A regional prosthetics service lends powered hands to people who have lost their right hand below the elbow. It needs a myoelectric prosthetic hand with its forearm socket, worked by the wearer's muscle signals. Wearers want to hold a pencil, a key or a cup, point with one finger and carry shopping. The hands are worn all day, knocked on door frames, rained on and passed to the next borrower, so the service's workshop must be able to repair them from spares. A flat battery must neither drop what is held nor trap it. The wearer must never be connected to a charger (IEC 60601-1).

The service takes 200 a year in this size and pays €9,000 each, which leaves €3,000 for parts and making. The maker is a small orthopaedic-technology firm with machining, laminating, thermoforming and printing of its own. Moulding, casting, pressing, sheet cutting, gears, springs, coatings and electronics come from local suppliers.

| Need | Target |
|---|---|
| Size | right, 8¼ (palm girth 210 mm); wrist to fingertip at most 210 mm |
| Wrist | size 50; off without tools; set by the other hand in steps of at most 20°; stays put with 0.5 kg held 100 mm off its axis |
| Mass, complete | at most 900 g |
| Fingertip pinch | lifts 0.5 kg |
| Carrying | 250 N on a 30 mm handle |
| Knock on a fingertip | 50 N, on the pad or from the side |
| Opening, thumb tip to index tip | at least 100 mm |
| Closing, unloaded | at most 1.5 s |
| Supply | 7.4 V; 8 h at 1 W average |
| Surroundings | −5 to 40 °C, splashes |
| Changing a finger | at most 30 min |
| Given parts | two electrodes 27 × 18 × 9.5 mm; four-pole coaxial wrist connector; 5.5 × 2.1 mm charging plug |
| Limb | ends 86 mm behind the wrist joint |

The designer's answer:

**What a bag and a pencil ask**

The two grips pull the design in different directions. To pinch 0.5 kg between two rubber pads with a friction of 0.5, each pad must press with 4.9 N. A bag of 250 N puts 62.5 N on each finger, far more than a small motor can hold. So the motors only have to close the grip, and something passive must hold it. That also answers the flat battery, provided that the fingers can still be forced open.

**Six small drives, all alike**

One strong motor with a linkage to all fingers would be lighter and cheaper. It can't point with one finger, nor move the thumb from a pencil to a key. I give each finger a drive, and the thumb two: one flexes it and one swings it through 80°.

A motor inside each finger would leave the palm free. But gearmotor and worm housing need 39.5 mm behind the knuckle axis, and the base segment is only 38 mm long. So the four finger drives lie side by side in the palm at a pitch of 20 mm, with the thumb rotator across behind them and the board above. The cost limit settles the rest: all six positions use the same motor, worm, wheel, hub and guides.

**Holding without current**

Spur gears would need a brake in every joint. A single-start worm with a lead angle of 4.8° holds by itself if friction exceeds tan 4.8° = 0.084. Greased bronze on steel gives about 0.1, which is a thin margin; I reckon with the same for the wheels' copper-beryllium. The worm's thrust faces rub too, at a mean radius of 2.1 mm against the thread's 3.6, and bring it to 0.1 × (1 + 2.1 / 3.6) = 0.16.

The coreless motor gives 0.9 mN m continuously and 2 mN m at its 1 A limit. A 100:1 head and a 25-tooth wheel, at 29% efficiency, make 0.65 and 1.45 N m at the joint. With the index finger half closed, the lever to its pad is about 96 mm through the linkage, so it presses with 6.8 N continuously and 15 N at the peak. Free speed is 35,000 × 6 / 2,500 = 84°/s.

The worm slides on a flat of the motor's shaft between two bronze guides. The grip's thrust therefore goes into the housing and not into the small spur head.

Between wheel and hub sits a tolerance ring that slips at 4 N m. Round a handle, with the knuckle near 35°, the lever is about 47 mm, so the bag asks 62.5 × 0.047 = 2.9 N m. With a flat battery, a half-closed finger can be pulled open with some 40 N at its tip. A slip would upset a count of motor turns, so a Hall sensor reads two magnets on the joint side of the clutch.

**Fingers that curl with one motor**

A tendon could bend the outer joint, but it stretches and needs a return spring. A crossed four-bar does it with two flat links. While the knuckle moves from −10° to 80°, the outer joint goes from 12° to 114°.

The hard case is a push on the tip of a straight finger. On its stop, the links pull only 2.73 mm from the outer pivot: 50 × 42 / 2.73 = 770 N in the pair. Each small eye has 1.9 mm² of steel, which gives 200 MPa. Nylon is out. Plates and links are 1 mm hard 301 stainless, laser-cut with reamed holes, and the outer core is 3 mm thick. For a side knock, the section across the core's bush hole sees 50 × 42 / 4.5 = 470 MPa. Beaks on the finger plates back the link post at the open stop.

**Covers for 200 hands a year**

Injection moulds for a dozen shell and cover shapes would eat the cost target at this volume. They are sintered in PA12, which also allows undercuts such as the bellows' groove. Rubber has to be moulded anyway, so the tips use simple compression moulds. Housings, carrier and chassis are milled from 7075, with inside corners that a 3 mm cutter can leave.

Each knuckle turns inside a fixed dome. A comb closes the dome's slot, and a slit foam strip behind it shuts round the moving plates and links.

**A thumb that swings in the rain**

Sliding shells round the thumb would leave a gap at some angle. A 1.1 mm chloroprene bellows covers it instead, with a rolling fold inside the palm that pays out as the thumb swings. Its beads are pushed into a groove and behind a ridge without glue, so the workshop can pull it off.

**Wrist and load path**

A milled deck, 4 mm thick with a rib 7.5 mm deep below it, joins the knuckles to the wrist. A carried handle pulls some 33 mm below the wrist axis. The flange then tips about its top edge and loads each lower M2.5 screw with about 360 N, or 106 MPa.

A threaded wrist would be simple, but it unscrews as the wearer turns it. I use a spigot in a stainless ring with two sprung buttons. A full bag tips the hand about the ring's upper rim, so the lower barb takes most: 250 × (33 + 22) / (22 + 17) = 350 N, or about 100 MPa on its 6 × 0.6 mm. Both buttons must be pressed to free the hand. Six ball plungers click into 24 dimples; at 8 N each on a 19.7 mm radius they hold 0.95 N m. The coaxial connector lets the wrist turn without twisting a lead.

**Socket, battery and switch**

The 86 mm ahead of the limb takes a two-cell 1.3 Ah pack and its leads. The inner cup hangs on the elbow by two ears, thickest at their root. The electrodes float on rubber straps, so that they follow the limb.

A two-pole changeover switch joins the battery either to the hand and electrodes or to the charging jack, never to both. It is also the wearer's emergency stop.

**Leads, assembly and repair**

Each motor has one plugged six-core lead, with the joint sensor's wires joined at its tail; the thumb's has slack for the swing. Electrode and battery leads lie in turns round the pack, so the liner can be drawn out and unplugged.

The rotator is lined up and doweled on the chassis first, and the thumb is hung on its pivots. Complete fingers follow, then wrist, board, shells, bellows and thumb tip. To change a finger, the workshop pulls the bellows' bead, removes three shell screws, unplugs the lead and undoes two screws under the deck. The finger's covers are bonded, so it is replaced whole: dearer in spares, but quick.

**Check against the brief**

- Size: missed slightly. The palm is 83 mm broad, but its girth works out near 220 mm against 210. Motors and board fill its height and the knuckles its breadth, so I ask the service: will 220 mm do? Length is met at 188 mm.
- Wrist: met. The cuff is 50 mm, though the buttons stand 3.5 mm proud on each side; steps are 15°, and 0.95 N m compares with 0.5 needed.
- Mass: met by calculation. The pieces add up to about 790 g, and the leads add a little, against 900 g; to be weighed.
- Pinch: met by calculation. A straight finger presses with only 5.3 N continuously against the 4.9 needed, but the motor just has to close the grip, and at its peak gives 5.3 × 2 / 0.9 = 12 N. Friction on wet objects is to be tested.
- Carrying: to be tested. The clutch holds with curled fingers, but slips if the knuckle is opened below about 10°, so the instructions must tell the wearer to close the hand round the handle. How far 250 N stresses the inner cup's ears at their root has still to be worked out. At slip the wheel's teeth carry 4 / 0.0075 = 533 N. With a form factor of 0.39, one tooth alone would see 533 / (4.2 × 0.6 × 0.39) = 540 MPa, which phosphor bronze would not stand; if two share it, each sees half. A broken tooth drops the bag, so the wheels are of hardened copper-beryllium, which yields near 1,000 MPa. The worms are hardened to 50 HRC against the wheels' 40, or the wheels would wear them. The alloy costs more, its self-locking must be tested too, and its dust is toxic, so the workshop must never file or grind a wheel. The hand can't be released without the service's consent to 220 mm, and the tests, the ears' stress, the costing and the assessment still open in this list.
- Knock: links and core have margin, with 200 and 470 MPa against a yield of about 950 for hard 301. The link post is estimated at 400 MPa against a yield of 600, so this is to be tested.
- Opening: met, about 160 mm between the tips.
- Closing: met, 90 / 84 = 1.1 s.
- Supply: met when new, 7.4 × 1.3 = 9.6 Wh against 8. A pack aged to 80% falls just short. The workshop must therefore measure packs regularly and replace each before it falls to 8 / 7.4 = 1.08 Ah.
- Surroundings: to be tested. Seals and bellows are meant for splashes, not immersion; the cold end depends on the battery.
- Changing a finger: to be timed.
- Flat battery: the worms keep the grip and the clutches release it, though a fully closed finger takes 4 / 0.061 = 66 N at its tip; wearers must try this with their other hand. Self-locking under vibration is to be tested.
- Charger: wearer and charger are separated by the switch; assessment to IEC 60601-1 is outstanding.
- Given parts and limb: met; each has its seat, and the battery ends 82 mm behind the wrist joint, ahead of the limb at 86.
- Cost: not costed; parts and making must be priced against the €3,000 before release. The shared drive, sintered covers and laser-cut bones serve it.

design.py (build123d, millimetres) builds the pieces and their assembly, and ends with product, the parts list, where each made piece names the folder of its shop programs. Its other words: bodies: what moves as one, the first standing still; joins: how the copies of a body hold; joints: a tree, each at 0 in the pose drawn; stops: copies that meet at the end of a range; loops: pins that close a linkage; couples: gears, screws, belts and cables; followers: pushed along until they touch; springs: their two ends; cables: drawn only; order: each copy with the way it comes from, and how far; show: about six seconds of the product at work; stands: false if it is held, hung or bolted down; mounted: what a wall, door or bench holds; slings: cloth or cord fast to two bodies; yearly: how many are made in a year; spec: the ratings, loads, sizes and flows of such a product; drives: what moves each axis; tools: tool points with their payload; tolerances: datums, sizes and fits that matter, by piece. Part 1 of 4:

FILE: design.py
"""Right myoelectric hand, size 8 1/4, with six worm drives, on its forearm socket.

Hand frame: x along the wrist axis from the face of the socket ring, fingers toward -x, thumb toward -y, back of the hand up.
Drive frame: origin on a worm wheel's axis, which runs along y; the worm lies above it and the gearmotor behind, toward +x.
"""
import functools
import math

from build123d import *


AXIS_HEIGHT = 106.3
PRESS = 0.02  # interference of a turned piece in a reamed hole
DOWEL_FIT = 0.02  # an m6 dowel's hole is reamed so much under size
PLAY = 0.05  # running clearance, mostly added to the bore
LEAD_IN = 0.3
CORNER = 1.6  # inside corners that a 3 mm cutter leaves

# Worm set, the same in all six drives and packed with grease
MODULE, TEETH, PRESSURE_ANGLE, BACKLASH = 0.6, 25, 20, 0.06
WHEEL_W, WHEEL_OUTER_R, WORM_PITCH_D, WORM_L = 4.2, 8.2, 7.2, 8
WRAP_W = 3.4  # the flanks wrap round the worm over this width; outside it they are relieved and let the grease in
WHEEL_R = MODULE * TEETH / 2
CENTRES = WHEEL_R + WORM_PITCH_D / 2
WORM_LEAD = math.pi * MODULE
LEAD_ANGLE = math.degrees(math.atan(MODULE / WORM_PITCH_D))  # 4.8 degrees: the worm locks itself
WORM_D, WORM_ROOT_D = WORM_PITCH_D + 2 * MODULE, WORM_PITCH_D - 2.5 * MODULE
WORM_GROOVE_TIP, WORM_END_D, WORM_CHAMFER = 0.4, 5.4, 1.1
WORM_PLAY = 0.1  # the worm slides on its shaft, so that the guides take the thrust
# Slip clutch: a tolerance ring between wheel and hub gives way before the teeth do, and lets a digit be opened by hand.
# It holds a third more than the 2.9 N m that a full bag asks of a knuckle, and more than two fingers' grip puts on the thumb
CLUTCH_D, CLUTCH_W, SLIP_TORQUE = 10, 4, 4
HUB_D, HUB_AF, HUB_L, PLATE_GAP = 9, 7, 6.4, 4.3  # the hub's hexagons drive the plates, and its ends bear on the housing's cheeks
DOWEL_D, DOWEL_L = 2.5, 6
PIVOT_L = 10  # so long that the covers keep it in both plates
AXLE_D = 3
DOWEL_HOLE, AXLE_HOLE = DOWEL_D - DOWEL_FIT, AXLE_D - DOWEL_FIT
GUIDE_D, GUIDE_L, GUIDE_FLANGE_D, GUIDE_FLANGE_T = 5, 2.2, 6, 0.8
# Joint sensor, behind the clutch: two magnets in one plate, the lower with its north and the upper with its south pole outward, pass a Hall sensor.
# It is sunk in the housing's flank, faces the gap between them in the middle of the range, and reads the field's direction through the cheek
MAGNET_D, MAGNET_ORBIT, MAGNET_ANGLE, MAGNET_LOBE_R = 2, 5.3, 30, 1.8
SENSOR_AT, SENSOR_W, SENSOR_T, SENSOR_SUNK, SENSOR_LEAD_D = (4, 3.3), 4.8, 1.2, 0.9, 0.5
LEAD_WAY = 4 * SENSOR_LEAD_D  # a notch for its lead is centred on the flank

# Gearmotor of the N20 class: motor, spur head and encoder, with a piloted, threaded nose
MOTOR_D, MOTOR_L, NOSE_D, NOSE_PITCH, NOSE_L = 12, 15 + 9 + 4, 6, 0.5, 2.6
NOSE_PILOT_D, NOSE_PILOT_L = 7, 0.6
SHAFT_D, SHAFT_L, SHAFT_FLAT, JOURNAL_D = 3, 19, 1.2, 2.2
FLAT_L, FLAT_RUN_OUT = 7.5, 1.2  # the flat runs out under the rear guide, so that no wear lets the worm's thrust reach the spur head

# Worm housing, in the drive frame
HOUSING_W, SLOT_W, SLOT_END, SLOT_ROOF, SLOT_CORNER = 10, HUB_L + 2 * PLAY, 8.8, 7.2, 2.1
NOTCH_HALF, NOTCH_FLOOR = WORM_L / 2 + GUIDE_FLANGE_T + 0.08, 6.6
HOUSING_FRONT, HOUSING_BACK, NOSE_TOP, HOUSING_TOP, CHEEK_BOTTOM = -7.5, 11.5, 14.6, 15.6, -5
BUTTRESS = [(-8.7, 8), (-8.7, 3)]  # backs the front guide's post against the worm's thrust
FOOT_END, FOOT_BOTTOM, FOOT_TOP, FOOT_SCREWS = 23, -1, 3.4, (14.5, 20)
FOOT_DOWEL = (sum(FOOT_SCREWS) / 2, -2.6)  # the rotator's housing is lined up with the chassis' lug on a mandrel, and then reamed and pinned
NOSE_TAP_L, NOSE_DRILL_L = 3.9, 4.7
# Stops, as they lie in the housing so many degrees past the controller's range: a horn under the slot's roof, a heel on the chin
STOP_MARGIN = 2
HORN = [(-3, 0), (-3, 5), (-4.9, SLOT_ROOF), (-8.4, SLOT_ROOF), (-10.5, 1.5)]
HEEL = [(2, 0), (1, -5.8), (8, -4.8), (8.5, -1.4), (7, -2.6), (5.8, 0)]
SCREW_D, SCREW_PITCH, SCREW_CLEAR_D, SMALL_SCREW_D, SMALL_SCREW_PITCH, SMALL_SCREW_CLEAR_D = 2.5, 0.45, 2.7, 2, 0.4, 2.4

# Crossed four-bar of a digit
FINGER_L, THUMB_L, FINGER_LINK_L, THUMB_LINK_L = 38, 30, 37.6, 29.7
ANCHOR_R, ANCHOR_ANGLE, CRANK_R = 5.5, 45, 5
ANCHOR = (-ANCHOR_R * math.cos(math.radians(ANCHOR_ANGLE)), ANCHOR_R * math.sin(math.radians(ANCHOR_ANGLE)))
PLATE_T, HUB_R, PLATE_TOP, PLATE_BOTTOM, PLATE_END_R = 1, 6.2, 4.2, -3, 2.9
BUSH_D, BUSH_L, POST_D = 4, PLATE_GAP - 2 * PLAY, 3.6
BEAK, BEAK_PLAY = [(-1, 2.6), (-6.2, 0.8), (-6.2, -2.6)], 0.1  # round the outer pivot: when the finger lies on its stop, the plates' beaks back the link post
# Links and their pins bear the 770 N that a push of 50 N on a straight finger's tip puts in them
LINK_T, LINK_W, LINK_EYE_R, LINK_HOLE_D, ANCHOR_EYE_R, ANCHOR_HOLE_D = 1, 2.6, 2.3, 2.7, 3.2, 4.2
PIN_SHANK_D, PIN_SHANK_L, PIN_HEAD_D, ANCHOR_SHANK_D, ANCHOR_SHANK_L, ANCHOR_HEAD_D = 2.2, 3.6, 3.6, 3.6, 1.7, 5.2
PIN_JOURNAL_L, PIN_HEAD_T, PIN_LEAD_IN = 1.1, 0.5, 0.15
CORE_T, CORE_HUB_R, CORE_LUG_R, TANG_W, TANG_END_W, TANG_L = 3, 3.5, 2.8, 5, 3, 35
SHUTTER_W, FINGER_SHUTTER, THUMB_SHUTTER = 1.2, (7.3, -132, 132), (7.8, -84, 84)  # a rim on the core closes its slot in the cover: radius, and from angle to angle
FINGER_CRANK, THUMB_CRANK = 34, 121  # from the outer segment's line round to its link post
THUMB_TANG_L, THUMB_TANG_DROP = 29, 1

KNUCKLE_Z, FINGER_PITCH, KNUCKLE_RANGE = 3, 20, (-10, 80)
FINGERS = {"index": (-92, -1.5 * FINGER_PITCH, 28), "middle": (-102, -0.5 * FINGER_PITCH, 36), "ring": (-99, 0.5 * FINGER_PITCH, 35), "little": (-93, 1.5 * FINGER_PITCH, 33)}
CAP_R, CAP_W, CAP_EDGE, CAP_ROOM_R, CAP_BACK, CAP_SLOT_ANGLE = 18, 19.6, 6, 16.6, 9, 29
COVER_GAP, PIN_ROOM, GLUE_GAP = 0.3, 13.7, 0.05
# A comb closes the cap's slot, and a slit strip of closed-cell foam behind it shuts round plates and links; a needle through a slit brings new grease
GUARD_R, GUARD_W, GUARD_SPINE_X, GUARD_FLOOR, CAP_WALL = 14.5, 15.2, 3.6, -11.5, 1
WIPER_T, WIPER_SLIT, WIPER_START, WIPER_SWEEP, WIPER_BRIDGE, LIP_ANGLES = 2, 0.35, 284, 138, 7, (30, 36)
NOSE_R, NOSE_W, NOSE_EDGE, NOSE_CROWN_R, NOSE_WALL, NOSE_ROOM_EDGE, COVER_SPLIT = 8.6, 16.4, 2.5, 6, 1, 1, 10
CHANNEL_HALF, CREASE_Z, TIP_PALM = 5.3, -6.3, 7.6  # the cover is closed on the gripping side; the tip folds into a crease there
THUMB_R, THUMB_EDGE, THUMB_ROOM_R, THUMB_COVER_START = 10, 7.5, 7.5, 10.5
# Rows of a loft: x, half width, bottom, top, height of the widest line, fullness above and below it
FINGER_COVER = [(-7, 9.6, -8.4, 18.2, 2, 2.6, 3.2), (-13, 9.6, -8, 16, 1.5, 2.6, 3.2), (-20, 9.4, -8, 13.2, 1, 2.7, 3.2), (-28, 9.1, -8.2, 10, 0.5, 3, 3.3)]
SHORT_TIP = [(-4, 7.9, -7, 8.3, 0, 2.6, 2.5), (-12, 7.5, -7.6, 7, -0.5, 2.4, 2.6), (-22, 7.1, -7.2, 5.4, -0.8, 2.4, 2.6), (-30, 7, -6.2, 5.6, -0.3, 2.4, 2.5), (-37.5, 7.2, -5.4, 7.4, 1, 2.3, 2.3)]
LONG_TIP = [(-4, 7.9, -7, 8.3, 0, 2.6, 2.5), (-14, 7.5, -7.2, 7, 0, 2.4, 2.6), (-26, 7.4, -6.8, 6, 0, 2.4, 2.6), (-35, 7.4, -6.4, 6, 0, 2.4, 2.5), (-42, 7.4, -5.8, 7.2, 0.6, 2.3, 2.3)]
THUMB_TIP = [(-5, 9.9, -9.8, 9.6, 0, 2.4, 2.4), (-12, 10, -10.4, 9, -0.5, 2.8, 2.3), (-19, 9.8, -10.6, 7.6, -1, 3, 2.2), (-26, 9, -8, 7, 0, 2.8, 2.1), (-33, 7.6, -6.2, 6.6, 0.5, 2.3, 2)]
TIP_DOME = 6.5

# Thumb: rotation axis, and the flexion drive in the carrier's frame (z = 0 on the rotation axis)
ROTATOR_X, ROTATOR_Y, THUMB_SWING, SWING_RANGE = -45.5, -20, 17, (-3, 77)  # at 0 the thumb meets index and middle finger together
ROTATOR_RANGE = tuple(90 - end for end in reversed(SWING_RANGE))
FLEXOR_X, FLEXOR_DROP, FLEXOR_TILT, THUMB_ANGLE, THUMB_RANGE = -51, 40, 15, 23.1, (4, 64)  # at its closing stop the tip is just short of the knuckle caps
EAR_X, EAR_T, EAR_TOP, TONGUE_TOP, YOKE_FLOOR, WINDOW_TOP = -58, 4, 4, -8.7, -18, 15.9
CHEEK_DOWEL_R, CHEEK_DOWEL_SPAN, CHEEK_END = 12.5, 5, 15.8
# The bellows, one skin of 35 Shore A. The rings that guide its folds, in the carrier's frame: front x, y, z; rear x, z; half widths outward and inward; roll; fullness
BELLOWS_WALL, BELLOWS_WAIST, FRAME_T = 1.1, 4, 2.4  # a frame lies in the waist ring
BELLOWS = [(-68.3, 0, -39.5, -54.6, -56.9, 11.1, 11.1, 0, 2.8), (-68, 0, -37.2, -44.6, -54, 14, 15, 6, 2.4), (-66.3, 0, -35, -36.3, -47, 12.8, 12.6, 12, 2.3), (-65.6, 0, -33.2, -19, -43, 17.2, 13.6, 21, 2.3),
           (-63.7, 0, -31.3, -29, -37, 10.6, 11.4, 22, 2.4), (-65.2, -0.7, -29.4, -19, -34.8, 18.2, 15.6, 25, 2.3), (-66.6, 0.5, -25, -9.8, -29.8, 22.4, 18.4, 35, 2.3), (-64.8, -0.3, -22.2, -13, -24.2, 18, 16.2, 37, 2.5),
           (-65, -1.2, -20, -8.6, -23.6, 23.3, 17.3, 32, 2.4), (-64.8, -3, -17.6, -8.2, -21.6, 23, 18, 32, 2.4)]
# Its rim on the hand's skin: x, angle from straight down toward the thumb, and how much of a rolling fold lies inside the palm there, which pays out as the thumb swings and opens
BELLOWS_RIM = [(-12.5, 65, 0), (-12.5, 44, 0), (-15, 26, 0.3), (-22.5, 14, 0.8), (-32, 11, 1), (-43, 11, 1), (-54, 14, 1), (-63.5, 26, 1), (-69, 43, 1), (-70.5, 55, 1),
               (-70.5, 64, 1), (-70.5, 74, 0.6), (-69.5, 87, 0.1), (-62.5, 97, 0), (-51.5, 99, 0), (-41, 99, 0), (-32, 98, 0), (-24, 96, 0), (-16.5, 92, 0), (-13, 77, 0)]
ROLL, ROLL_DEPTH, ROLL_SPREAD = [(0.35, 6), (0.7, 1.8)], 13, 8
# Sections round the rim, into the opening and down from the skin: the rubber's neck, its bead, which is pushed into a dovetail groove and can be pulled out, and the shells' collar
RIM_NECK, RIM_BEAD, RIM_COLLAR = (1.8, 1.85), [(0, 1.3), (-1, 1.3), (-2.6, 0.9), (-2.6, 2.8), (-1, 2.4), (0, 2.4)], [(0.4, 0.5), (-3.7, 0.5), (-3.7, 3.8), (0.4, 3.8)]
THUMB_BEAD, RIDGE_H, RIDGE_L = [(0.1, -0.7), (1.15, -0.4), (1.15, 1.4), (0.35, 1.4)], 0.7, 1.3  # the small end's bead, inward and along the thumb, hooks behind a ridge on the covers

# Shells: one skin, with the brow of the back right across in plan, and its band, panel and plinth as halves
SHELL_WALL, SEAM, SEAM_Z = 1.8, 0.2, 3
HAND_SKIN = [(-101, 41, -14, 25, 3, 4.2, 4), (-86, 41.5, -15, 26.4, 3, 4.2, 3.9), (-70, 41.5, -16, 27, 3, 3.7, 3.3), (-52, 40, -18, 27.8, 3, 3.4, 2.9), (-36, 37, -21, 27.6, 3, 3.1, 2.6),
             (-24, 33, -24, 26.4, 2, 2.6, 2.3), (-15, 28.5, -25.6, 25.2, 1, 2.2, 2.1), (-9, 25.4, -25.2, 25, 0, 2, 2), (2, 25, -25, 25, 0, 2, 2)]
BROW = [(-80, -46), (-84.5, -37), (-88.5, -28), (-96.5, -12), (-95, 8), (-87.5, 28), (-81, 46)]
BAND_BACK = [(-42, 46), (-35.5, 37.5), (-29, 30), (-25, 21), (-22, 0)]
BAND_FRONT = [(-48.5, 46), (-41, 38.5), (-35.3, 30), (-32.2, 20), (-30.5, 0)]
PANEL = [(-31, 29), (-50.3, 31), (-58, 25.7), (-69, 16)]
PLINTH = [(-29, 17.5), (-49, 17), (-56, 14), (-66.5, 7), (-66.5, 18.5), (-64, 24), (-64, 31), (-72, 31), (-78, 22)]
PANEL_H, BAND_H, PLINTH_H, BROW_W, BROW_DROP = 0.9, 1.3, 1.7, 1.6, 0.9
BAND_SEAM_W, BAND_SEAM_DEPTH = 1.6, 0.5  # a groove runs along the band's front edge
CUFF_STRIP, CUFF_STRIP_H = [(-2.5, 10.5), (-30, 10.5)], 0.5
SHIELD = [(-9.3, 1.8), (-14, 6), (-21, 9.5), (-33, 14.5), (-51, 13), (-66, 4)]
SHIELD_SEAT, SHIELD_TOP, SHIELD_CREST_X, SHIELD_R_ALONG, SHIELD_R_ACROSS, SHIELD_TAIL_T = 28.2, 32.6, -42, 180, 40, 1.3
SHIELD_SCREWS, SHIELD_SCREW_Z = [(-57, 0), (-39, 5.5)], SHIELD_SEAT - 2
INSERT_HOLE_D, SHELL_INSERT_L, PLATE_INSERT_L, HEAD_ROOM_D = 3, 4, 2.5, 4.4  # M2 inserts and screw heads
LIGHT_STRIP = [(-51.5, -6), (-51, -1.2), (-35.5, 1.4), (-20.5, 2.2), (-20.5, 0.4), (-35.5, -2.6)]
LIGHT_BASE, LIGHT_BASE_Z, LED = [(-23.5, 9.8), (-33, 13.6)], 26.4, (-29, 0)
POWER, POWER_L, POWER_W, POWER_FLANGE, POWER_TRAVEL, POWER_SUNK = (-49, 7.5), 11, 4, 0.8, 0.3, 0.3
POWER_Z, POWER_PLAY = 28.4, 0.4  # the button rides on its switch, with play beyond both ends of the stroke
STEM_D, STEM_SEAL_BORE, STEM_SEAL_CORD, GLAND_D, GLAND_DEPTH, GLAND_BOSS_L = 2.6, 2.5, 1.5, 5, 1.9, 3
LAP_L, LAP_T, SIDE_LAPS = 2, 1, [(-81, -44, 1), (-79.5, -74.5, -1)]  # lips under the seams; those of the flanks: from x to x, and the side
SHELL_SCREWS, BOSS_D, PALM_BOSS_D, SCREW_SEAT = [(-76.5, -20), (-76.5, 20), (-33, 23.5)], 6, 7, 3
CUFF_END, CUFF_R, RIM_END, RIM_CHAMFER, RIM_LUG_R, RIM_LUG_TOP = -1.5, 25, -0.1, 0.6, 5.5, 27.3  # a flat knock stops on the rim's lug before the button ahead of it has let go
CUFF_PLAY, CUFF_SCREWS, CUFF_SCREW_X, CUFF_SCREW_R, CUFF_TAP_L = 0.15, (35, -45), -5.5, 24.9, 4.5

# Chassis and board
DECK_TOP, DECK_BOTTOM, DECK_FRONT, DECK_HALF, DECK_THUMB_SIDE, DECK_THUMB_FRONT = 3, -1, 10, 36.5, -10, -68.5
DECK_FLANK = [(-31, 26), (-60, DECK_HALF)]
LUG_W, LUG_T, LUG_TOP, LUG_GRIP = 8, 7.5, 7, 5
FLANGE_T, FLANGE_W, FLANGE_H, PILOT_D, PILOT_L = 5, 27, 17, 12, 1.5
KEEL_W, KEEL_END, KEEL_SIDE = 8, -69, 19.5  # a rib under the deck takes the hand's bending from the knuckles' seats into the flange
WRIST_SCREWS = [(y, z) for y in (-9.7, 9.7) for z in (-5, 5)]
STANDOFFS, STANDOFF_L, STANDOFF_AF, STANDOFF_STUD_L, STANDOFF_TAP_L = [(-66, 0), (-27, -6.5), (-27, 6.5)], 17.5, 4, 3.5, 5
BOARD_T, BOARD_Z = 1, DECK_TOP + STANDOFF_L
BOARD = [(-23.5, 10), (-33, 17.5), (-70, 17.5), (-71.5, 16), (-82, 16), (-87, 6)]  # the nose carries the radio's aerial, over the gap between two motors
SOCKET_XS, SOCKET_Y, WRIST_SOCKET_X, SWITCH_H = (-64.5, -54.5, -44.5), 14, -35, 1.9
MOTOR_SOCKET, SUPPLY_SOCKET, PLUG_L = (8, 4.3, 2.9), (9.4, 6.2, 2), 2  # JST SH six-pole, and Molex Pico-Lock four-pole, whose plug passes the wrist plate's bore
SUPPLY_PITCH, SUPPLY_BEND, SUPPLY_TURNS = 1.5, 3.8, (-34, -19)  # the supply lead's slack lies in two turns under the board

# Quick-release wrist, size 50
WRIST_D, WRIST_FRONT, WRIST_CHAMFER, WRIST_GAP, SPIGOT_D, SPIGOT_STEP_X, SPIGOT_END = 44.6, -12, 2.6, 0.1, 34, 12.3, 18.5
SPIGOT_PLAY = 0.08  # the hard anodising takes 0.025 of it; spigot, barbs and buttons are greased
LAND_D, LAND_X, LAND_RAMP = 32, 13, 0.8  # the seal sits on a smaller land, and touches neither the screws' holes nor the barbs' groove on its way in
SEAL_X, SEAL_GROOVE_W, SEAL_GROOVE_D, SEAL_BORE, SEAL_CORD = 14.6, 2.1, 29.6, 29, 1.5
HOOK_X, HOOK_GROOVE_D, MOUTH_D, MOUTH_ANGLE = 7, 38.6, 37.2, 30
RING_DEPTH, RING_L, RING_CUP_D = 19, 20.6, 34.4
RING_HEAD_L, RING_STEP_X, RING_STEP_D = 6, 14.5, 41
COAX_THREAD, COAX_PITCH, COAX_PIN_D, WRIST_SCREW_SEAT, WRIST_SCREW_ROOM_D = 10, 1, 6, -9, 5
JACK_L, JACK_FLANGE_D, JACK_FLANGE_T, JACK_THREAD_END, JACK_TAP_L = 16, 12, 1, 6, 8.5
# The coaxial plug is screwed to the ring's floor from the front, and is drawn out on its leads to be unplugged; the spigot's end is hollow over its flange
COAX_BORE, COAX_BODY_D, COAX_BODY_L, COAX_FLANGE_D, COAX_FLANGE_T, COAX_PIN_L, COAX_SCREWS = 15, 14.8, 3, 25, 1.5, 15.3, [(-10, 0), (10, 0)]
RECESS_D, RECESS_X = 27, 15.2
DETENTS, DETENT_R, PLUNGER_D, PLUNGER_L, BALL_D, DIMPLE_R, DETENT_TRAVEL = 24, 19.7, 3, 7, 2, 0.95, 0.65
RELEASE_X, RELEASE_L, RELEASE_W, RELEASE_TOP, RELEASE_ARCH_R = -5.3, 7, 17, 28.5, 14
RELEASE_BOTTOM, ARM_W, ARM_TOP, ARM_END, BARB_TOP, RAMP_ANGLE, RELEASE_TRAVEL, RELEASE_PLAY = 12.5, 6, 16.6, 12.5, 18.7, 25, 2.3, 0.1
CATCH_Z, CATCH_BACK = 17.6, 0.4  # the barb's tip stands back: after a knock on one button under load it falls in again as a second catch
PEG_X, PEG_D, PEG_BOTTOM = 3.5, 3.8, 8.3  # a peg under the arm keeps the button from cocking
SPRING_X, SPRING_D, SPRING_WIRE, SPRING_FLOOR, SPRING_ROOF, SPRING_FREE, SPRING_ROOM_D = -3, 3.6, 0.45, 7, 15.5, 11.5, 4
STOP_Y, STOP_Z, STOP_ROOM_D, STOP_ROOM_L = 4.2, 17, 4.5, 3.4
RING_SCREWS, RING_SCREW_X, NECK_R, NECK_START = (60, 220, 320), 3.6, 24.1, 0.3

# Forearm socket and what it holds
SOCKET_WALL, LINER_WALL = 1.8, 1.6
SOCKET_SKIN = [(13, 23.4, -23.4, 23.2, 0, 2, 2), (20, 25.6, -26.4, 24.6, -0.5, 2, 2), (28, 27.4, -28.8, 26.2, -1, 2, 2), (44, 29.8, -32.2, 27.4, -2, 2, 2),
               (75, 35.5, -37, 30.5, -3, 2, 2), (110, 40.6, -41, 34, -3.5, 2, 2), (150, 44, -43, 36, -3.5, 2, 2), (186, 46, -44, 37, -3.5, 2, 2)]
BRIM = [(150, 45), (153, 24), (176, 10), (183, -6), (172, -26), (164, -52)]
# The liner's ears rise past the socket's brim and close in over the elbow's condyles: the arm hangs on them, and is turned in between them with the elbow bent
LIMB = [(216, 32, -30, 34, 2, 2, 2), (206, 31, -33, 33, 0, 2, 2), (196, 34.6, -36, 32, -2, 2, 2), (186, 38.7, -40.2, 33.2, -3.5, 2, 2), (166, 38.2, -39.6, 32.6, -3.5, 2, 2),
        (150, 33.4, -39, 32, -3.5, 2, 2), (136, 29, -36.4, 29.9, -3, 2, 2), (110, 27.4, -30.4, 24.4, -3, 2, 2), (98, 23.4, -25.4, 19.4, -3, 2, 2)]
EAR_WALLS = {216: 2.4, 206: 3, 196: 4, 186: 4.8, 166: 4.6, 150: 2.4}  # the flanks' wall at these rows: it is thickest at the ears' root, which the hanging load bends
LINER_BRIM = [(150, 45), (157, 28), (186, 23), (210, 13), (208, -8), (180, -24), (164, -52)]
LINER_DOME, LINER_SCREW_X, LINER_SCREW_ZS = 14, 110, (34.5, -41.5)
SEAT_T, SEAT_DEPTH, LINER_BOSS_D, LINER_BOSS_DROP, LINER_INSERT_D = 2.5, 7, 9, 2.6, 4  # flat seats in the socket's wall, and the liner's bosses under them
BATTERY, BATTERY_X, CRADLE_X, SWELL_ROOM, CRADLE_RIB_T, CRADLE_RIB_PITCH = (48, 34, 16), 34, 58, 1.5, 2.4, 16
PAD_T, PAD_SQUEEZED, PAD_RIB, PAD_RIB_PITCH = 5, 3.4, (3, 19, 10), 34
ELECTRODE, ELECTRODE_X, ELECTRODE_Y, ELECTRODE_TILT, LIMB_Z = (27, 9.5, 18), 123, 25.6, 4, -3
# Each electrode floats in its window on a rubber strap, 2.6 proud of the wall, and the limb presses it back; the studs' inner notch sets it deeper
STRAP, STRAP_STUDS, WINDOW_WALL = (46, 17, 1), (39, 11), 1.5
STUD_POST_D, STUD_NECK_D, STUD_HEAD_D, STUD_HEAD_T, STUD_L = 4, 2.2, 3.2, 0.7, 10
GAIN_HOLE_D = 5  # a driver reaches each electrode's gain screw through the socket
CHARGER_X, CHARGER_Y, CHARGER_L, CHARGER_THREAD, CHARGER_SEAT_D = 82, 38, 13, 8, 19  # panel jack for a 5.5 x 2.1 barrel plug
JACK_NUT_AF, JACK_NUT_T = 13, 4  # the nut lies in a hexagonal pocket, and the jack is screwed home from outside
ISOLATOR_X, ISOLATOR_Z, ISOLATOR_BODY, ISOLATOR_LUGS = 78, -33, (19, 12.7, 11), (7.8, 4.8, 17)  # rocker switch for a 19 x 13 cut-out
ISOLATOR_WELL = (23, 17, 6.5)  # its rim stands 1.5 beyond the rocker, so that no table or armrest reaches it
BATTERY_PLUG, BATTERY_PLUG_X, ELECTRODE_PLUG, ELECTRODE_PLUG_Y = (7.4, 12, 5.8), 46, (5, 3, 3.6), 3
COIL_R, COIL_X, COIL_PITCH = 23, 66.5, 18.6  # the leads' slack lies in turns round the battery
HANK_XS, HANK_BEND, HANK_Z = (40, 62), 4.5, -18  # and that of the coaxial plug's supply in a hank under it

# Pencil: its point, its end, and its lengths
PENCIL_POINT, PENCIL_END, PENCIL_AF = (-158, -23, -106.1), (-29.8, -58.9, 58.7), 7.4
PENCIL_CONE, FERRULE_L, ERASER_L = 13, 15, 5


def polar(r, angle):
    return r * math.cos(math.radians(angle)), r * math.sin(math.radians(angle))


def both_sides(half):
    """A closed outline from its half on +y."""
    return [*half, *((x, -y) for x, y in reversed(half) if y)]


def crank_angle(length, link, knuckle):
    """How far the link post stands round from the base segment's line, at that angle of the knuckle."""
    x, z = polar(-length, knuckle)
    dx, dz = ANCHOR[0] - x, ANCHOR[1] - z
    span = math.hypot(dx, dz)
    opening = math.degrees(math.acos((span**2 + CRANK_R**2 - link**2) / (2 * span * CRANK_R)))
    return 180 + math.degrees(math.atan2(dz, dx)) - opening - knuckle


def oval(centre, across, up, down, above, below, points=24):
    """Points round a superellipse about centre; across, up and down are its half axes."""
    places = []
    for k in range(points):
        c, s = polar(1, 360 * k / points - 90)
        n = above if s > 0 else below
        r = (abs(c) ** n + abs(s) ** n) ** (-1 / n)
        places.append(centre + across * (r * c) + (up if s > 0 else down) * (r * abs(s)))
    return places


def loop(places, pace=1):
    """A smooth closed wire through an even number of points; with a pace of its own in the second half, a loft joins such wires half to half, however they differ."""
    half = len(places) // 2
    headings = [(places[k + 1] - places[k - 1]) / 2 for k in (0, half)]
    runs = ((places[:half + 1], headings, 1), (places[half:] + places[:1], headings[::-1], pace))
    return Wire([Edge.make_spline(run, [end / step for end in ends], parameters=[k * step for k in range(half + 1)], scale=False) for run, ends, step in runs])


def faired(rows, steps, count):
    """count rows at even steps, on curves that pass through the given rows and never overshoot them."""
    rates = [[(v - u) / h for u, v in zip(a, b)] for a, b, h in zip(rows, rows[1:], steps)]
    slopes = [rates[0], *([2 * p * q / (p + q) if p * q > 0 else 0 for p, q in zip(a, b)] for a, b in zip(rates, rates[1:])), rates[-1]]
    out = []
    for i in range(count):
        s, k = i * sum(steps) / (count - 1), 0
        while k < len(steps) - 1 and s > steps[k]:
            s, k = s - steps[k], k + 1
        t, h = s / steps[k], steps[k]
        out.append([(1 + 2 * t) * (1 - t) ** 2 * a + t * (1 - t) ** 2 * h * p + t * t * (3 - 2 * t) * b + t * t * (t - 1) * h * q for a, b, p, q in zip(rows[k], rows[k + 1], slopes[k], slopes[k + 1])])
    return out


def grown(rows, by):
    return [(x, w + by, z0 - by, z1 + by, *rest) for x, w, z0, z1, *rest in rows]


def domed(rows, depth):
    """The rows with their last one closed by a dome that reaches depth further along x."""
    x, w, z0, z1, mid, above, below = rows[-1]
    return [*rows, *((x + depth * math.sqrt(1 - f * f), w * f, mid + (z0 - mid) * f, mid + (z1 - mid) * f, mid, above, below) for f in (0.93, 0.8, 0.6, 0.4, 0.15))]


def body(rows, count=18):
    """A smooth solid along x through the rows."""
    steps = [math.dist(a[:2], b[:2]) for a, b in zip(rows, rows[1:])]
    return Solid.make_loft([loop(oval(Vector(x, 0, mid), Vector(0, w, 0), Vector(0, 0, z1 - mid), Vector(0, 0, z0 - mid), above, below)) for x, w, z0, z1, mid, above, below in faired(rows, steps, count)])


def upright(outline, z0, z1):
    """A prism on an outline in plan."""
    return Solid.extrude(Face(Wire.make_polygon([(x, y, z0) for x, y in outline])), (0, 0, z1 - z0))


def sideways(outline, width):
    """A prism on an outline in side view, width wide about y = 0."""
    return Solid.extrude(Face(Wire.make_polygon([(x, -width / 2, z) for x, z in outline])), (0, width, 0))


def between(front, back, z0=-60, z1=60):
    """An upright prism between two smooth lines that cross the hand."""
    lines = [Edge.make_spline([Vector(x, y, z0) for x, y in sorted(line, key=lambda p: p[1])]) for line in (front, back)]
    return Solid.extrude(Face(Wire([*lines, *(Edge.make_line(lines[0] @ end, lines[1] @ end) for end in (0, 1))])), (0, 0, z1 - z0))


def shifted(line, dx):
    return [(x + dx, y) for x, y in line]


def barrel(radius, width, edge, x, tail):
    """A barrel about y at x, drawn out backward to tail, with both rims rounded."""
    with BuildPart() as shape:
        with BuildSketch(Plane.XZ):
            with BuildLine():
                CenterArc((x, 0), radius, 90, 180)
                Polyline((x, -radius), (tail, -radius), (tail, radius), (x, radius))
            make_face()
        extrude(amount=width / 2, both=True)
        if edge:
            fillet([e for e in shape.edges() if abs(e.center().Y) > width / 4 and e.center().X < tail - 0.01], edge)
    return shape.part


def round_corners(sketch, inside, outside=0):
    """Rounds the hollow corners of a milled outline to the cutter, and breaks the others."""
    for radius, hollow in ((inside, True), (outside, False)):
        face, corners = sketch.face(), []
        for corner in face.vertices():
            at = Vector(corner)
            ways = [e % 0 if (e @ 0 - at).length < 1e-5 else -(e % 1) for e in face.edges() if min((e @ end - at).length for end in (0, 1)) < 1e-5]
            middle = ways[0] + ways[1]
            if radius and middle.length > 0.05 and face.is_inside(at + middle.normalized() * 0.05) != hollow:
                corners.append(corner)
        if corners:
            fillet(corners, radius)


def turned(profile, axis=Axis.Z):
    """A solid of revolution from (radius, height) points."""
    return Solid.revolve(Face(Wire.make_polygon([(r, 0, h) if axis == Axis.Z else (h, 0, r) for r, h in profile])), 360, axis)


def sleeve_profile(bore, outer, length, edge=0.2):
    r, big = bore / 2, outer / 2
    return [(r, -length / 2), (big - edge, -length / 2), (big, edge - length / 2), (big, length / 2 - edge), (big - edge, length / 2), (r, length / 2)]


def blind_hole(d, depth):
    """The room of a drilled hole from z = 0 downward, with the drill's point."""
    return turned([(0, 1), (d / 2, 1), (d / 2, -depth), (0, -depth - 0.3 * d)])


def radial(angle, x, r):
    """A plane on the wrist's rim whose z points outward; angle from +y toward +z."""
    return Plane((x, *polar(r, angle)), x_dir=(1, 0, 0), z_dir=(0, *polar(1, angle)))


def countersunk(d, depth):
    """The room of an ISO 10642 screw in a cover, head at z = 0."""
    return turned([(0, 3), (1.12 * d + 0.1, 3), (1.12 * d + 0.1, 0.1), (d / 2 + 0.15, -0.62 * d + 0.15), (d / 2 + 0.15, -depth), (0, -depth)])


HAND = Pos(0, 0, AXIS_HEIGHT)
CARRIER = Pos(0, ROTATOR_Y, KNUCKLE_Z) * Rot(-THUMB_SWING, 0, 0)
FLEXOR = Pos(FLEXOR_X, 0, -FLEXOR_DROP) * Rot(0, -FLEXOR_TILT, 0)
ROTATOR = Pos(ROTATOR_X, ROTATOR_Y, KNUCKLE_Z) * Rot(0, 0, 90)
KNUCKLES = [Pos(x, y, KNUCKLE_Z) for x, y, _ in FINGERS.values()]


# ---------------------------------------------------------------- drives

HOUSING_CHIN = [(HOUSING_FRONT, 0), (-3, CHEEK_BOTTOM), (4, CHEEK_BOTTOM)]
CROSS_HOLES = [(0, 0, AXLE_HOLE), (*ANCHOR, ANCHOR_SHANK_D)]
LINE_END = BUTTRESS[0][0]
CHEEK_DOWELS = [(side * CHEEK_DOWEL_SPAN / 2, -CHEEK_DOWEL_R) for side in (-1, 1)]


def slot_outline():
    """The wheel's slot, seen from below; it is open toward the front."""
    with BuildSketch() as outline:
        with Locations((SLOT_END - 11, 0)):
            RectangleRounded(22, SLOT_W, SLOT_CORNER)
    return outline.sketch


def sensor_outline(by=0.0):
    with BuildSketch() as outline:
        with Locations(SENSOR_AT):
            RectangleRounded(SENSOR_W + 2 * by, SENSOR_W + 2 * by, CORNER + by)
    return outline.sketch


def drive_cuts():
    """The wheel's slot, the seats of guides, motor nose and joint sensor, and the holes of axle and anchor pins."""
    back, nose = HOUSING_BACK, NOSE_D / 2
    slot = Solid.extrude(Pos(0, 0, SLOT_ROOF) * slot_outline().face(), (0, 0, CHEEK_BOTTOM - SLOT_ROOF - 1))
    line = turned([(0, LINE_END - 1), (GUIDE_D / 2, LINE_END - 1), (GUIDE_D / 2, back - NOSE_DRILL_L), (nose - NOSE_PITCH / 2, back - NOSE_DRILL_L),
                   (nose - NOSE_PITCH / 2, back - NOSE_TAP_L), (nose, back - NOSE_TAP_L), (nose, back - NOSE_PILOT_L - 0.1), (NOSE_PILOT_D / 2, back - NOSE_PILOT_L - 0.1),
                   (NOSE_PILOT_D / 2, back + 0.1), (0, back + 0.1)], Axis.X)
    cross = [Solid.make_cylinder(d / 2, HOUSING_W + 2, Plane((x, -HOUSING_W / 2 - 1, z), z_dir=(0, 1, 0))) for x, z, d in CROSS_HOLES]
    seat = Solid.extrude(Plane.XZ.offset(HOUSING_W / 2 - SENSOR_SUNK) * sensor_outline(GLUE_GAP).face(), (0, -1, 0))
    return [slot, Pos(0, 0, CENTRES) * line, seat, *cross]


def housing_outline():
    with BuildSketch() as outline:
        Polygon(*HOUSING_CHIN, (DECK_FRONT - 1, FOOT_BOTTOM), (FOOT_END, FOOT_BOTTOM), (FOOT_END, FOOT_TOP), (HOUSING_BACK, FOOT_TOP), (HOUSING_BACK, HOUSING_TOP), (NOTCH_HALF, HOUSING_TOP),
                (NOTCH_HALF, NOTCH_FLOOR), (-NOTCH_HALF, NOTCH_FLOOR), (-NOTCH_HALF, NOSE_TOP), (HOUSING_FRONT, NOSE_TOP), *BUTTRESS, align=None)
        round_corners(outline, CORNER, 0.6)
    return outline.sketch


def make_worm_housing():
    with BuildPart() as housing:
        extrude(Plane.XZ * housing_outline(), amount=HOUSING_W / 2, both=True)
        add(drive_cuts(), mode=Mode.SUBTRACT)
        with Locations(*((x, 0, (FOOT_BOTTOM + FOOT_TOP) / 2) for x in FOOT_SCREWS)):
            Cylinder(SCREW_D / 2, FOOT_TOP - FOOT_BOTTOM, mode=Mode.SUBTRACT)
        with Locations(FOOT_DOWEL):
            Hole(DOWEL_HOLE / 2)
    return housing.part


def on_carrier(x, z):
    """A point of the flexion drive's side view in that of the carrier."""
    p = (FLEXOR * Pos(x, 0, z)).position
    return p.X, p.Z


def carrier_outline():
    front, back = ROTATOR_X - PLATE_GAP / 2, ROTATOR_X + PLATE_GAP / 2
    with BuildSketch() as outline:
        Polygon(*(on_carrier(*p) for p in HOUSING_CHIN), on_carrier(HOUSING_BACK, 1), on_carrier(HOUSING_BACK, CENTRES + MOTOR_D / 2 + 0.8), (back, YOKE_FLOOR + 1), (back, TONGUE_TOP), (front, TONGUE_TOP),
                (front, YOKE_FLOOR), (EAR_X + EAR_T, YOKE_FLOOR), (EAR_X + EAR_T, EAR_TOP), (EAR_X, EAR_TOP), (EAR_X, YOKE_FLOOR - 1), on_carrier(HOUSING_FRONT, WINDOW_TOP + 1), align=None)
        round_corners(outline, CORNER, 0.6)
    return outline.sketch


def carrier_window():
    with BuildSketch() as outline:
        with Locations(Location(on_carrier(0, (NOTCH_FLOOR + WINDOW_TOP) / 2), FLEXOR_TILT)):
            RectangleRounded(2 * NOTCH_HALF, WINDOW_TOP - NOTCH_FLOOR, CORNER)
    return outline.sketch


def make_thumb_carrier():
    """A worm housing whose frame closes over the worm and rises to an ear on the rotation axis and a tongue below it."""
    with BuildPart() as carrier:
        extrude(Plane.XZ * carrier_outline(), amount=HOUSING_W / 2, both=True)
        extrude(Plane.XZ * carrier_window(), amount=HOUSING_W, both=True, mode=Mode.SUBTRACT)
        add([FLEXOR * cut for cut in drive_cuts()], mode=Mode.SUBTRACT)
        with Locations(Plane.YZ.offset(EAR_X + EAR_T / 2)):
            Cylinder(BUSH_D / 2, EAR_T, mode=Mode.SUBTRACT)
        with Locations(Plane.YZ.offset(ROTATOR_X)), Locations(*CHEEK_DOWELS):
            Cylinder(DOWEL_HOLE / 2, PLATE_GAP, mode=Mode.SUBTRACT)
    return carrier.part


THROAT_R = CENTRES - WHEEL_R - MODULE
THROAT_HALF = math.sqrt(THROAT_R**2 - (CENTRES - WHEEL_OUTER_R) ** 2)


def tooth_gap(z):
    """The section of one gap of the worm wheel, so far from its middle."""
    base, slope = WHEEL_R * math.cos(math.radians(PRESSURE_ANGLE)), math.tan(math.radians(PRESSURE_ANGLE))
    root, shift = WHEEL_R - 1.25 * MODULE, (math.hypot(WORM_PITCH_D / 2, z) - WORM_PITCH_D / 2) * (abs(z) < WRAP_W / 2)
    middle = 180 / TEETH + math.degrees(z * math.tan(math.radians(LEAD_ANGLE)) / WHEEL_R)

    def involute(r):
        return math.tan(math.acos(base / r)) - math.acos(base / r)

    def flank(side):
        radii = [root + (WHEEL_OUTER_R + 0.1 - root) * k / 3 for k in range(4)]
        half = (WORM_LEAD / 4 + BACKLASH / 2 - shift * slope) / WHEEL_R - involute(WHEEL_R)
        return Edge.make_spline([Vector(*polar(r, middle + side * math.degrees(half + involute(max(r, base)))), z) for r in radii], parameters=[0, 1, 2, 3])

    flanks = [flank(-1), flank(1)]
    return Wire([*flanks, *(Edge.make_line(flanks[0] @ end, flanks[1] @ end) for end in (0, 1))])


def make_worm_wheel():
    """A throated rim: its teeth wrap round the worm and bear on it along a line."""
    gap = Solid.make_loft([tooth_gap(k * (WHEEL_W / 2 + 0.1) / 3) for k in range(-3, 4)])
    with BuildPart() as wheel:
        add(turned(sleeve_profile(CLUTCH_D - PRESS, 2 * WHEEL_OUTER_R, WHEEL_W)))
        Torus(CENTRES, THROAT_R, mode=Mode.SUBTRACT)
        add([Rot(0, 0, k * 360 / TEETH) * gap for k in range(TEETH)], mode=Mode.SUBTRACT)
        chamfer([e for e in wheel.edges().filter_by(GeomType.CIRCLE) if e.radius < CLUTCH_D / 2], LEAD_IN)
    return wheel.part


def hexagon(across_flats):
    with BuildSketch() as outline:
        RegularPolygon(across_flats / 2, 6, major_radius=False)
    return outline.sketch


def make_wheel_hub():
    """The knuckle's bearing, and the inner half of its clutch."""
    with BuildPart() as hub:
        add(turned(sleeve_profile(AXLE_D + PLAY, HUB_D + PRESS, PLATE_GAP)))
        extrude(hexagon(HUB_AF + PRESS), amount=HUB_L / 2, both=True)
        chamfer([e for face in hub.faces().filter_by(Plane.XY).sort_by(Axis.Z)[::3] for e in face.edges()], 0.2)
        Hole((AXLE_D + PLAY) / 2)
    return hub.part


def make_tolerance_ring():
    with BuildPart() as ring:
        add(turned(sleeve_profile(HUB_D, CLUTCH_D, CLUTCH_W)))
    return ring.part


WORM_END = [(WORM_END_D / 2, -WORM_L / 2), (WORM_D / 2, WORM_CHAMFER - WORM_L / 2)]


def make_worm():
    r, rim = WORM_ROOT_D / 2, WORM_D / 2 + 0.2
    mouth = WORM_GROOVE_TIP / 2 + (rim - r) * math.tan(math.radians(PRESSURE_ANGLE))
    groove = Face(Wire.make_polygon([(r, 0, -WORM_GROOVE_TIP / 2), (rim, 0, -mouth), (rim, 0, mouth), (r, 0, WORM_GROOVE_TIP / 2)]))
    turn = Solid.sweep(groove, Wire([Edge.make_helix(WORM_LEAD, WORM_LEAD, r)]), is_frenet=True)
    with BuildPart() as worm:
        add(Rot(0, 0, 90) * turned([(0, -WORM_L / 2), *WORM_END, *((r, -h) for r, h in reversed(WORM_END)), (0, WORM_L / 2)]))
        for k in range(-3, 3):
            add(Pos(0, 0, k * WORM_LEAD) * turn, mode=Mode.SUBTRACT)
        with BuildSketch():
            Circle((SHAFT_D + WORM_PLAY) / 2)
            split(bisect_by=Plane.YZ.offset(SHAFT_FLAT + WORM_PLAY / 2), keep=Keep.BOTTOM)
        extrude(amount=WORM_L, both=True, mode=Mode.SUBTRACT)
    return worm.part


def guide_profile(shaft):
    bore, seat = (shaft + PLAY) / 2, (GUIDE_D + PRESS) / 2
    return [(bore, GUIDE_FLANGE_T), (bore, -GUIDE_L), (GUIDE_D / 2 - LEAD_IN, -GUIDE_L), (seat, LEAD_IN - GUIDE_L), (seat, 0), (GUIDE_FLANGE_D / 2, 0), (GUIDE_FLANGE_D / 2, GUIDE_FLANGE_T)]


def pin_profile(shank_d, shank_l, eye_d, head_d):
    shank, journal, top = (shank_d + PRESS) / 2, (eye_d - PLAY) / 2, PIN_JOURNAL_L + PIN_HEAD_T
    return [(0, -shank_l), (shank - PIN_LEAD_IN, -shank_l), (shank, PIN_LEAD_IN - shank_l), (shank, 0), (journal, 0), (journal, PIN_JOURNAL_L), (head_d / 2, PIN_JOURNAL_L), (head_d / 2, top), (0, top)]


LINK_PIN, ANCHOR_PIN = pin_profile(PIN_SHANK_D, PIN_SHANK_L, LINK_HOLE_D, PIN_HEAD_D), pin_profile(ANCHOR_SHANK_D, ANCHOR_SHANK_L, ANCHOR_HOLE_D, ANCHOR_HEAD_D)
BUSH = sleeve_profile(DOWEL_D + PLAY, BUSH_D + PRESS, BUSH_L)
POST = sleeve_profile(PIN_SHANK_D, POST_D + PRESS, HOUSING_W)


def make_worm_guide():
    with BuildPart() as guide:
        add(turned(guide_profile(SHAFT_D)))
    return guide.part


def make_front_guide():
    with BuildPart() as guide:
        add(turned(guide_profile(JOURNAL_D)))
    return guide.part


def make_gearmotor():
    pilot = (NOSE_PILOT_D - PRESS) / 2
    with BuildPart() as case:
        add(turned([(0, -MOTOR_L), (MOTOR_D / 2 - 0.5, -MOTOR_L), (MOTOR_D / 2, 0.5 - MOTOR_L), (MOTOR_D / 2, 0), (pilot, 0), (pilot, NOSE_PILOT_L), (NOSE_D / 2, NOSE_PILOT_L), (NOSE_D / 2, NOSE_L), (0, NOSE_L)]))
        Cylinder((SHAFT_D + PLAY) / 2, 2 * NOSE_L + PLAY, mode=Mode.SUBTRACT)
    return case.part


def make_gearmotor_shaft():
    flat_start = HOUSING_BACK - NOTCH_HALF + GUIDE_FLANGE_T
    step, journal = flat_start + FLAT_L, JOURNAL_D / 2
    with BuildPart() as shaft:
        add(turned([(0, -NOSE_L), (SHAFT_D / 2, -NOSE_L), (SHAFT_D / 2, step - LEAD_IN), (journal, step), (journal, SHAFT_L - LEAD_IN), (journal - LEAD_IN, SHAFT_L), (0, SHAFT_L)]))
        with Locations((SHAFT_FLAT, 0, flat_start - FLAT_RUN_OUT)):
            Box(SHAFT_D, SHAFT_D, SHAFT_L, align=(Align.MIN, Align.CENTER, Align.MIN), mode=Mode.SUBTRACT)
    return shaft.part


def make_joint_sensor():
    with BuildPart() as sensor:
        extrude(sensor_outline(), amount=SENSOR_T)
    return sensor.part


# ---------------------------------------------------------------- bones of the digits

MAGNETS = [polar(MAGNET_ORBIT, side * MAGNET_ANGLE) for side in (-1, 1)]  # over two flats of the hub's hexagon
MAGNET_HOLES = [(*at, MAGNET_D + GLUE_GAP) for at in MAGNETS]
FINGER_STOPS, THUMB_STOPS = ([crank_angle(length, link, end + side * STOP_MARGIN) - crank for end, side in zip(ends, (-1, 1))]
                             for length, link, crank, ends in ((FINGER_L, FINGER_LINK_L, FINGER_CRANK, KNUCKLE_RANGE), (THUMB_L, THUMB_LINK_L, THUMB_CRANK, THUMB_RANGE)))  # the outer joints' angles there


def plate_holes(length):
    return [(-length, 0, DOWEL_HOLE), *MAGNET_HOLES]


def flat_piece(outline, holes, thickness, on_hub=False):
    with BuildPart() as piece:
        extrude(outline, amount=thickness)
        for x, y, d in holes:
            with Locations((x, y)):
                Hole(d / 2)
        if on_hub:
            extrude(hexagon(HUB_AF), amount=thickness, mode=Mode.SUBTRACT)
    return piece.part


def stop_lugs(ends):
    """Horn and heel on a plate that turns between these angles, and the lobes for its magnets."""
    with BuildSketch() as lugs:
        for lug, end, side in zip((HORN, HEEL), ends, (-1, 1)):
            Polygon(*lug, align=None, rotation=-end - side * STOP_MARGIN)
        fillet(lugs.vertices(), LEAD_IN)
        with Locations(*MAGNETS):
            Circle(MAGNET_LOBE_R)
    return lugs.sketch


def plate_outline(length, ends):
    """The waist under the far end clears the link post when the digit is closed."""
    hub, eye = [polar(HUB_R, a) for a in (105, 250)], [Vector(-length, 0) + polar(PLATE_END_R, a) for a in (105, 305)]
    with BuildSketch() as outline:
        with BuildLine():
            ThreePointArc(hub[0], (HUB_R, 0), hub[1])
            ThreePointArc(eye[0], (-length - PLATE_END_R, 0), eye[1])
            FilletPolyline(hub[0], (-9, PLATE_TOP), (4 - length, PLATE_TOP), eye[0], radius=4)
            FilletPolyline(eye[1], (3.2 - length, -0.3), (6 - length, -0.3), (9 - length, PLATE_BOTTOM), (-9, PLATE_BOTTOM), hub[1], radius=1.5)
        make_face()
        add(stop_lugs(ends))
    return outline.sketch


def finger_plate_outline():
    post = polar(-CRANK_R, FINGER_STOPS[0] + FINGER_CRANK)
    with BuildSketch() as beak:
        Polygon(*BEAK, post, align=None)
        fillet(beak.vertices().group_by(Axis.X)[0], 0.6)
        with Locations(post):
            Circle(POST_D / 2 + BEAK_PLAY, mode=Mode.SUBTRACT)
    with BuildSketch() as outline:
        add([plate_outline(FINGER_L, KNUCKLE_RANGE), Pos(-FINGER_L, 0) * beak.sketch])
    return outline.sketch


def make_finger_plate():
    return flat_piece(finger_plate_outline(), plate_holes(FINGER_L), PLATE_T, on_hub=True)


def make_thumb_plate():
    return flat_piece(plate_outline(THUMB_L, THUMB_RANGE), plate_holes(THUMB_L), PLATE_T, on_hub=True)


CHEEK_PINS = [(x, y) for y, x in CHEEK_DOWELS]
CHEEK_HOLES = [*((*at, DOWEL_HOLE) for at in CHEEK_PINS), *MAGNET_HOLES]

def cheek_outline():
    with BuildSketch() as outline:
        Circle(HUB_R)
        with Locations((-CHEEK_END / 2, 0)):
            RectangleRounded(CHEEK_END, HOUSING_W, 1.5)
        round_corners(outline, 1.5)
        add(stop_lugs(ROTATOR_RANGE))
    return outline.sketch


def make_carrier_cheek():
    return flat_piece(cheek_outline(), CHEEK_HOLES, PLATE_T, on_hub=True)


def link_holes(length):
    return [(0, 0, ANCHOR_HOLE_D), (-length, 0, LINK_HOLE_D)]


def link_outline(length):
    with BuildSketch() as outline:
        with Locations((-length / 2, 0)):
            Rectangle(length, LINK_W)
        Circle(ANCHOR_EYE_R)
        with Locations((-length, 0)):
            Circle(LINK_EYE_R)
        round_corners(outline, 2)
    return outline.sketch


def make_finger_link():
    return flat_piece(link_outline(FINGER_LINK_L), link_holes(FINGER_LINK_L), LINK_T)


def make_thumb_link():
    return flat_piece(link_outline(THUMB_LINK_L), link_holes(THUMB_LINK_L), LINK_T)


def core_holes(crank):
    return [(0, 0, BUSH_D), (*polar(-CRANK_R, crank), POST_D)]


def tang_outline(length, drop, by=0.0):
    """The bone in a rubber tip: parallel as far as the shutter, and then tapered."""
    root, end, neck = TANG_W / 2 + by, TANG_END_W / 2 + by, -NOSE_R
    nose = TANG_END_W / 2 - length
    with BuildSketch() as outline:
        with Locations((0, -drop)):
            Polygon((0, root), (neck, root), (nose, end), (nose, -end), (neck, -root), (0, -root), align=None)
        with Locations((nose, -drop)):
            Circle(end)
    return outline.sketch


def sector(inner, outer, start, end):
    """A piece of a ring, between two angles from +x."""
    with BuildSketch() as outline:
        with BuildLine():
            arcs = [CenterArc((0, 0), r, start, end - start) for r in (inner, outer)]
            for k in (0, 1):
                Line(arcs[0] @ k, arcs[1] @ k)
        make_face()
    return outline.sketch


def core_outline(crank, shutter, tang, drop=0):
    radius, start, end = shutter
    with BuildSketch() as outline:
        Circle(CORE_HUB_R)
        with Locations(polar(-CRANK_R, crank)):
            Circle(CORE_LUG_R)
        add([tang_outline(tang, drop), sector(radius - SHUTTER_W, radius, 180 + start, 180 + end)])
    return outline.sketch


def make_finger_core():
    return flat_piece(core_outline(FINGER_CRANK, FINGER_SHUTTER, TANG_L), core_holes(FINGER_CRANK), CORE_T)


def make_thumb_core():
    return flat_piece(core_outline(THUMB_CRANK, THUMB_SHUTTER, THUMB_TANG_L, THUMB_TANG_DROP), core_holes(THUMB_CRANK), CORE_T)


def make_link_pin():
    with BuildPart() as pin:
        add(turned(LINK_PIN))
    return pin.part


def make_anchor_pin():
    with BuildPart() as pin:
        add(turned(ANCHOR_PIN))
    return pin.part


def make_link_post():
    with BuildPart() as post:
        add(turned(POST))
    return post.part


def make_joint_bush():
    with BuildPart() as bush:
        add(turned(BUSH))
    return bush.part


# ---------------------------------------------------------------- skin of the digits

def flexed(angle):
    return Rot(0, -angle, 0)


def tip_room(radius, tang, drop, folds):
    """What a tip leaves free: the barrel of its joint, the slot for the core's tang and, if it folds, the heel that would meet the cover's crease."""
    with BuildPart() as room:
        add(barrel(radius + COVER_GAP, 30, 0, 0, 30))
        extrude(Plane.XZ * tang_outline(tang, drop, GLUE_GAP), amount=CORE_T / 2 + GLUE_GAP, both=True)
        if folds:
            heel = [(flexed(-FINGER_STOPS[1]) * Pos(x, 0, CREASE_Z - COVER_GAP)).position for x in (3, 16)]
            add(sideways([*((p.X, p.Z) for p in heel), (30, heel[1].Z), (30, heel[0].Z)], 30))
    return room.part


TIPS = {"short": (SHORT_TIP, NOSE_R, TANG_L, 0, True), "long": (LONG_TIP, NOSE_R, TANG_L, 0, True), "thumb": (THUMB_TIP, THUMB_R, THUMB_TANG_L, THUMB_TANG_DROP, False)}


def tip_skin(kind):
    return body(domed(TIPS[kind][0], -TIP_DOME), 26)


def tip(kind):
    with BuildPart() as rubber:
        add(tip_skin(kind))
        add(tip_room(*TIPS[kind][1:]), mode=Mode.SUBTRACT)
    return rubber.part


def make_short_fingertip():
    return tip("short")


def make_long_fingertip():
    return tip("long")


def make_thumb_tip():
    return tip("thumb")


@functools.cache
def knuckle_room():
    return barrel(CAP_R + COVER_GAP, CAP_W + 2 * COVER_GAP, CAP_EDGE + COVER_GAP, 0, CAP_BACK + COVER_GAP)


CAP_SLOT = [(0, 0), polar(-30, -CAP_SLOT_ANGLE), (-27, -30), (20, -30), (20, 0)]
CAP_HEEL = [(0, -CAP_R), (CAP_BACK + 1, -CAP_R), (CAP_BACK + 1, 4.5 - CAP_R)]


BONE_YS = [side * y for y in ((PLATE_GAP + PLATE_T) / 2, (HOUSING_W + LINK_T) / 2 + PLAY) for side in (-1, 1)]  # the middles of plates and links
GUARD_TOP = FOOT_BOTTOM - COVER_GAP


def make_knuckle_cap():
    """The fixed dome that the finger's cover slides on; two pads inside are bonded to the housing's flanks, and its back wall parts the worm from the palm."""
    flank, wall_x = HOUSING_W / 2 + GLUE_GAP, CAP_BACK - CAP_WALL / 2
    with BuildPart() as cap:
        add(barrel(CAP_R, CAP_W, CAP_EDGE, 0, CAP_BACK))
        add([barrel(CAP_ROOM_R, 2 * flank, 0, 0, 20), barrel(GUARD_R + 0.1, GUARD_W, 0, 0, 20)], mode=Mode.SUBTRACT)
        extrude(Plane.XZ * sector(GUARD_R + 0.1, CAP_R - 1, *(180 - angle for angle in reversed(LIP_ANGLES))), amount=flank, both=True)
        add([sideways(CAP_SLOT, GUARD_W), sideways(CAP_HEEL, CAP_W + 1)], mode=Mode.SUBTRACT)
        with GridLocations(0, flank + GUARD_W / 2, 1, 2):
            with Locations((CAP_BACK - 2, 0, CENTRES)):
                Box(4, GUARD_W / 2 - flank, 8)
            with Locations((wall_x, 0, GUARD_TOP + GLUE_GAP)):
                Box(CAP_WALL, GUARD_W / 2 - flank, CENTRES, align=(Align.CENTER, Align.CENTER, Align.MIN))
        with Locations((CAP_BACK - 2, 0, HOUSING_TOP + GLUE_GAP)):
            Box(4, HOUSING_W + 1, CAP_ROOM_R - HOUSING_TOP, align=(Align.CENTER, Align.CENTER, Align.MIN))
        with Locations((wall_x, -flank, SENSOR_AT[1])):
            Box(CAP_WALL, LEAD_WAY, LEAD_WAY, mode=Mode.SUBTRACT)
    return cap.part


def make_knuckle_guard():
    """Keeps grit and fingers from the worm wheel at every angle of the knuckle; its spine, its outer tines and the tips of the others are bonded to the cap."""
    end = DECK_FRONT - COVER_GAP
    with BuildPart() as guard:
        add(barrel(CAP_R, CAP_W, CAP_EDGE, 0, end))
        add(sideways([(x, z - GLUE_GAP) for x, z in CAP_SLOT], GUARD_W - 2 * GLUE_GAP), mode=Mode.INTERSECT)
        add([barrel(GUARD_R, CAP_W, 0, 0, GUARD_SPINE_X), sideways(CAP_HEEL, CAP_W)], mode=Mode.SUBTRACT)
        add(sideways([(0, GUARD_FLOOR), (SLOT_END, GUARD_FLOOR), (SLOT_END, GUARD_TOP), (end, GUARD_TOP), (end, 0), (0, 0)], CAP_W), mode=Mode.SUBTRACT)
        with Locations(*((GUARD_SPINE_X, y, 0) for y in BONE_YS)):
            Box(2 * CAP_R, PLATE_T + 2 * COVER_GAP, 3 * CAP_R, align=(Align.MAX, Align.CENTER, Align.CENTER), mode=Mode.SUBTRACT)
    return guard.part


def make_knuckle_wiper():
    """Stuck into the guard; plates and links run in its slits, which close behind them."""
    start = WIPER_START - WIPER_SWEEP
    with BuildPart() as wiper:
        extrude(Plane.XZ * sector(GUARD_R - WIPER_T, GUARD_R, start, WIPER_START), amount=GUARD_W / 2 - GLUE_GAP, both=True)
        for y in BONE_YS:
            extrude(Plane.XZ.offset(y) * sector(WIPER_T, CAP_R, start - 1, WIPER_START - WIPER_BRIDGE), amount=WIPER_SLIT / 2, both=True, mode=Mode.SUBTRACT)
    return wiper.part


def core_slot(stops, drop=0):
    """The fan that a core's tang sweeps between the stops of its joint, about the outer pivot."""
    edges = [[(flexed(angle) * Pos(x, 0, side * (TANG_W / 2 + COVER_GAP) - drop)).position for x in (0, -30)] for angle, side in zip(stops, (1, -1))]
    return sideways([(p.X, p.Z) for p in (*edges[0], *reversed(edges[1]))], CORE_T + 2 * COVER_GAP)
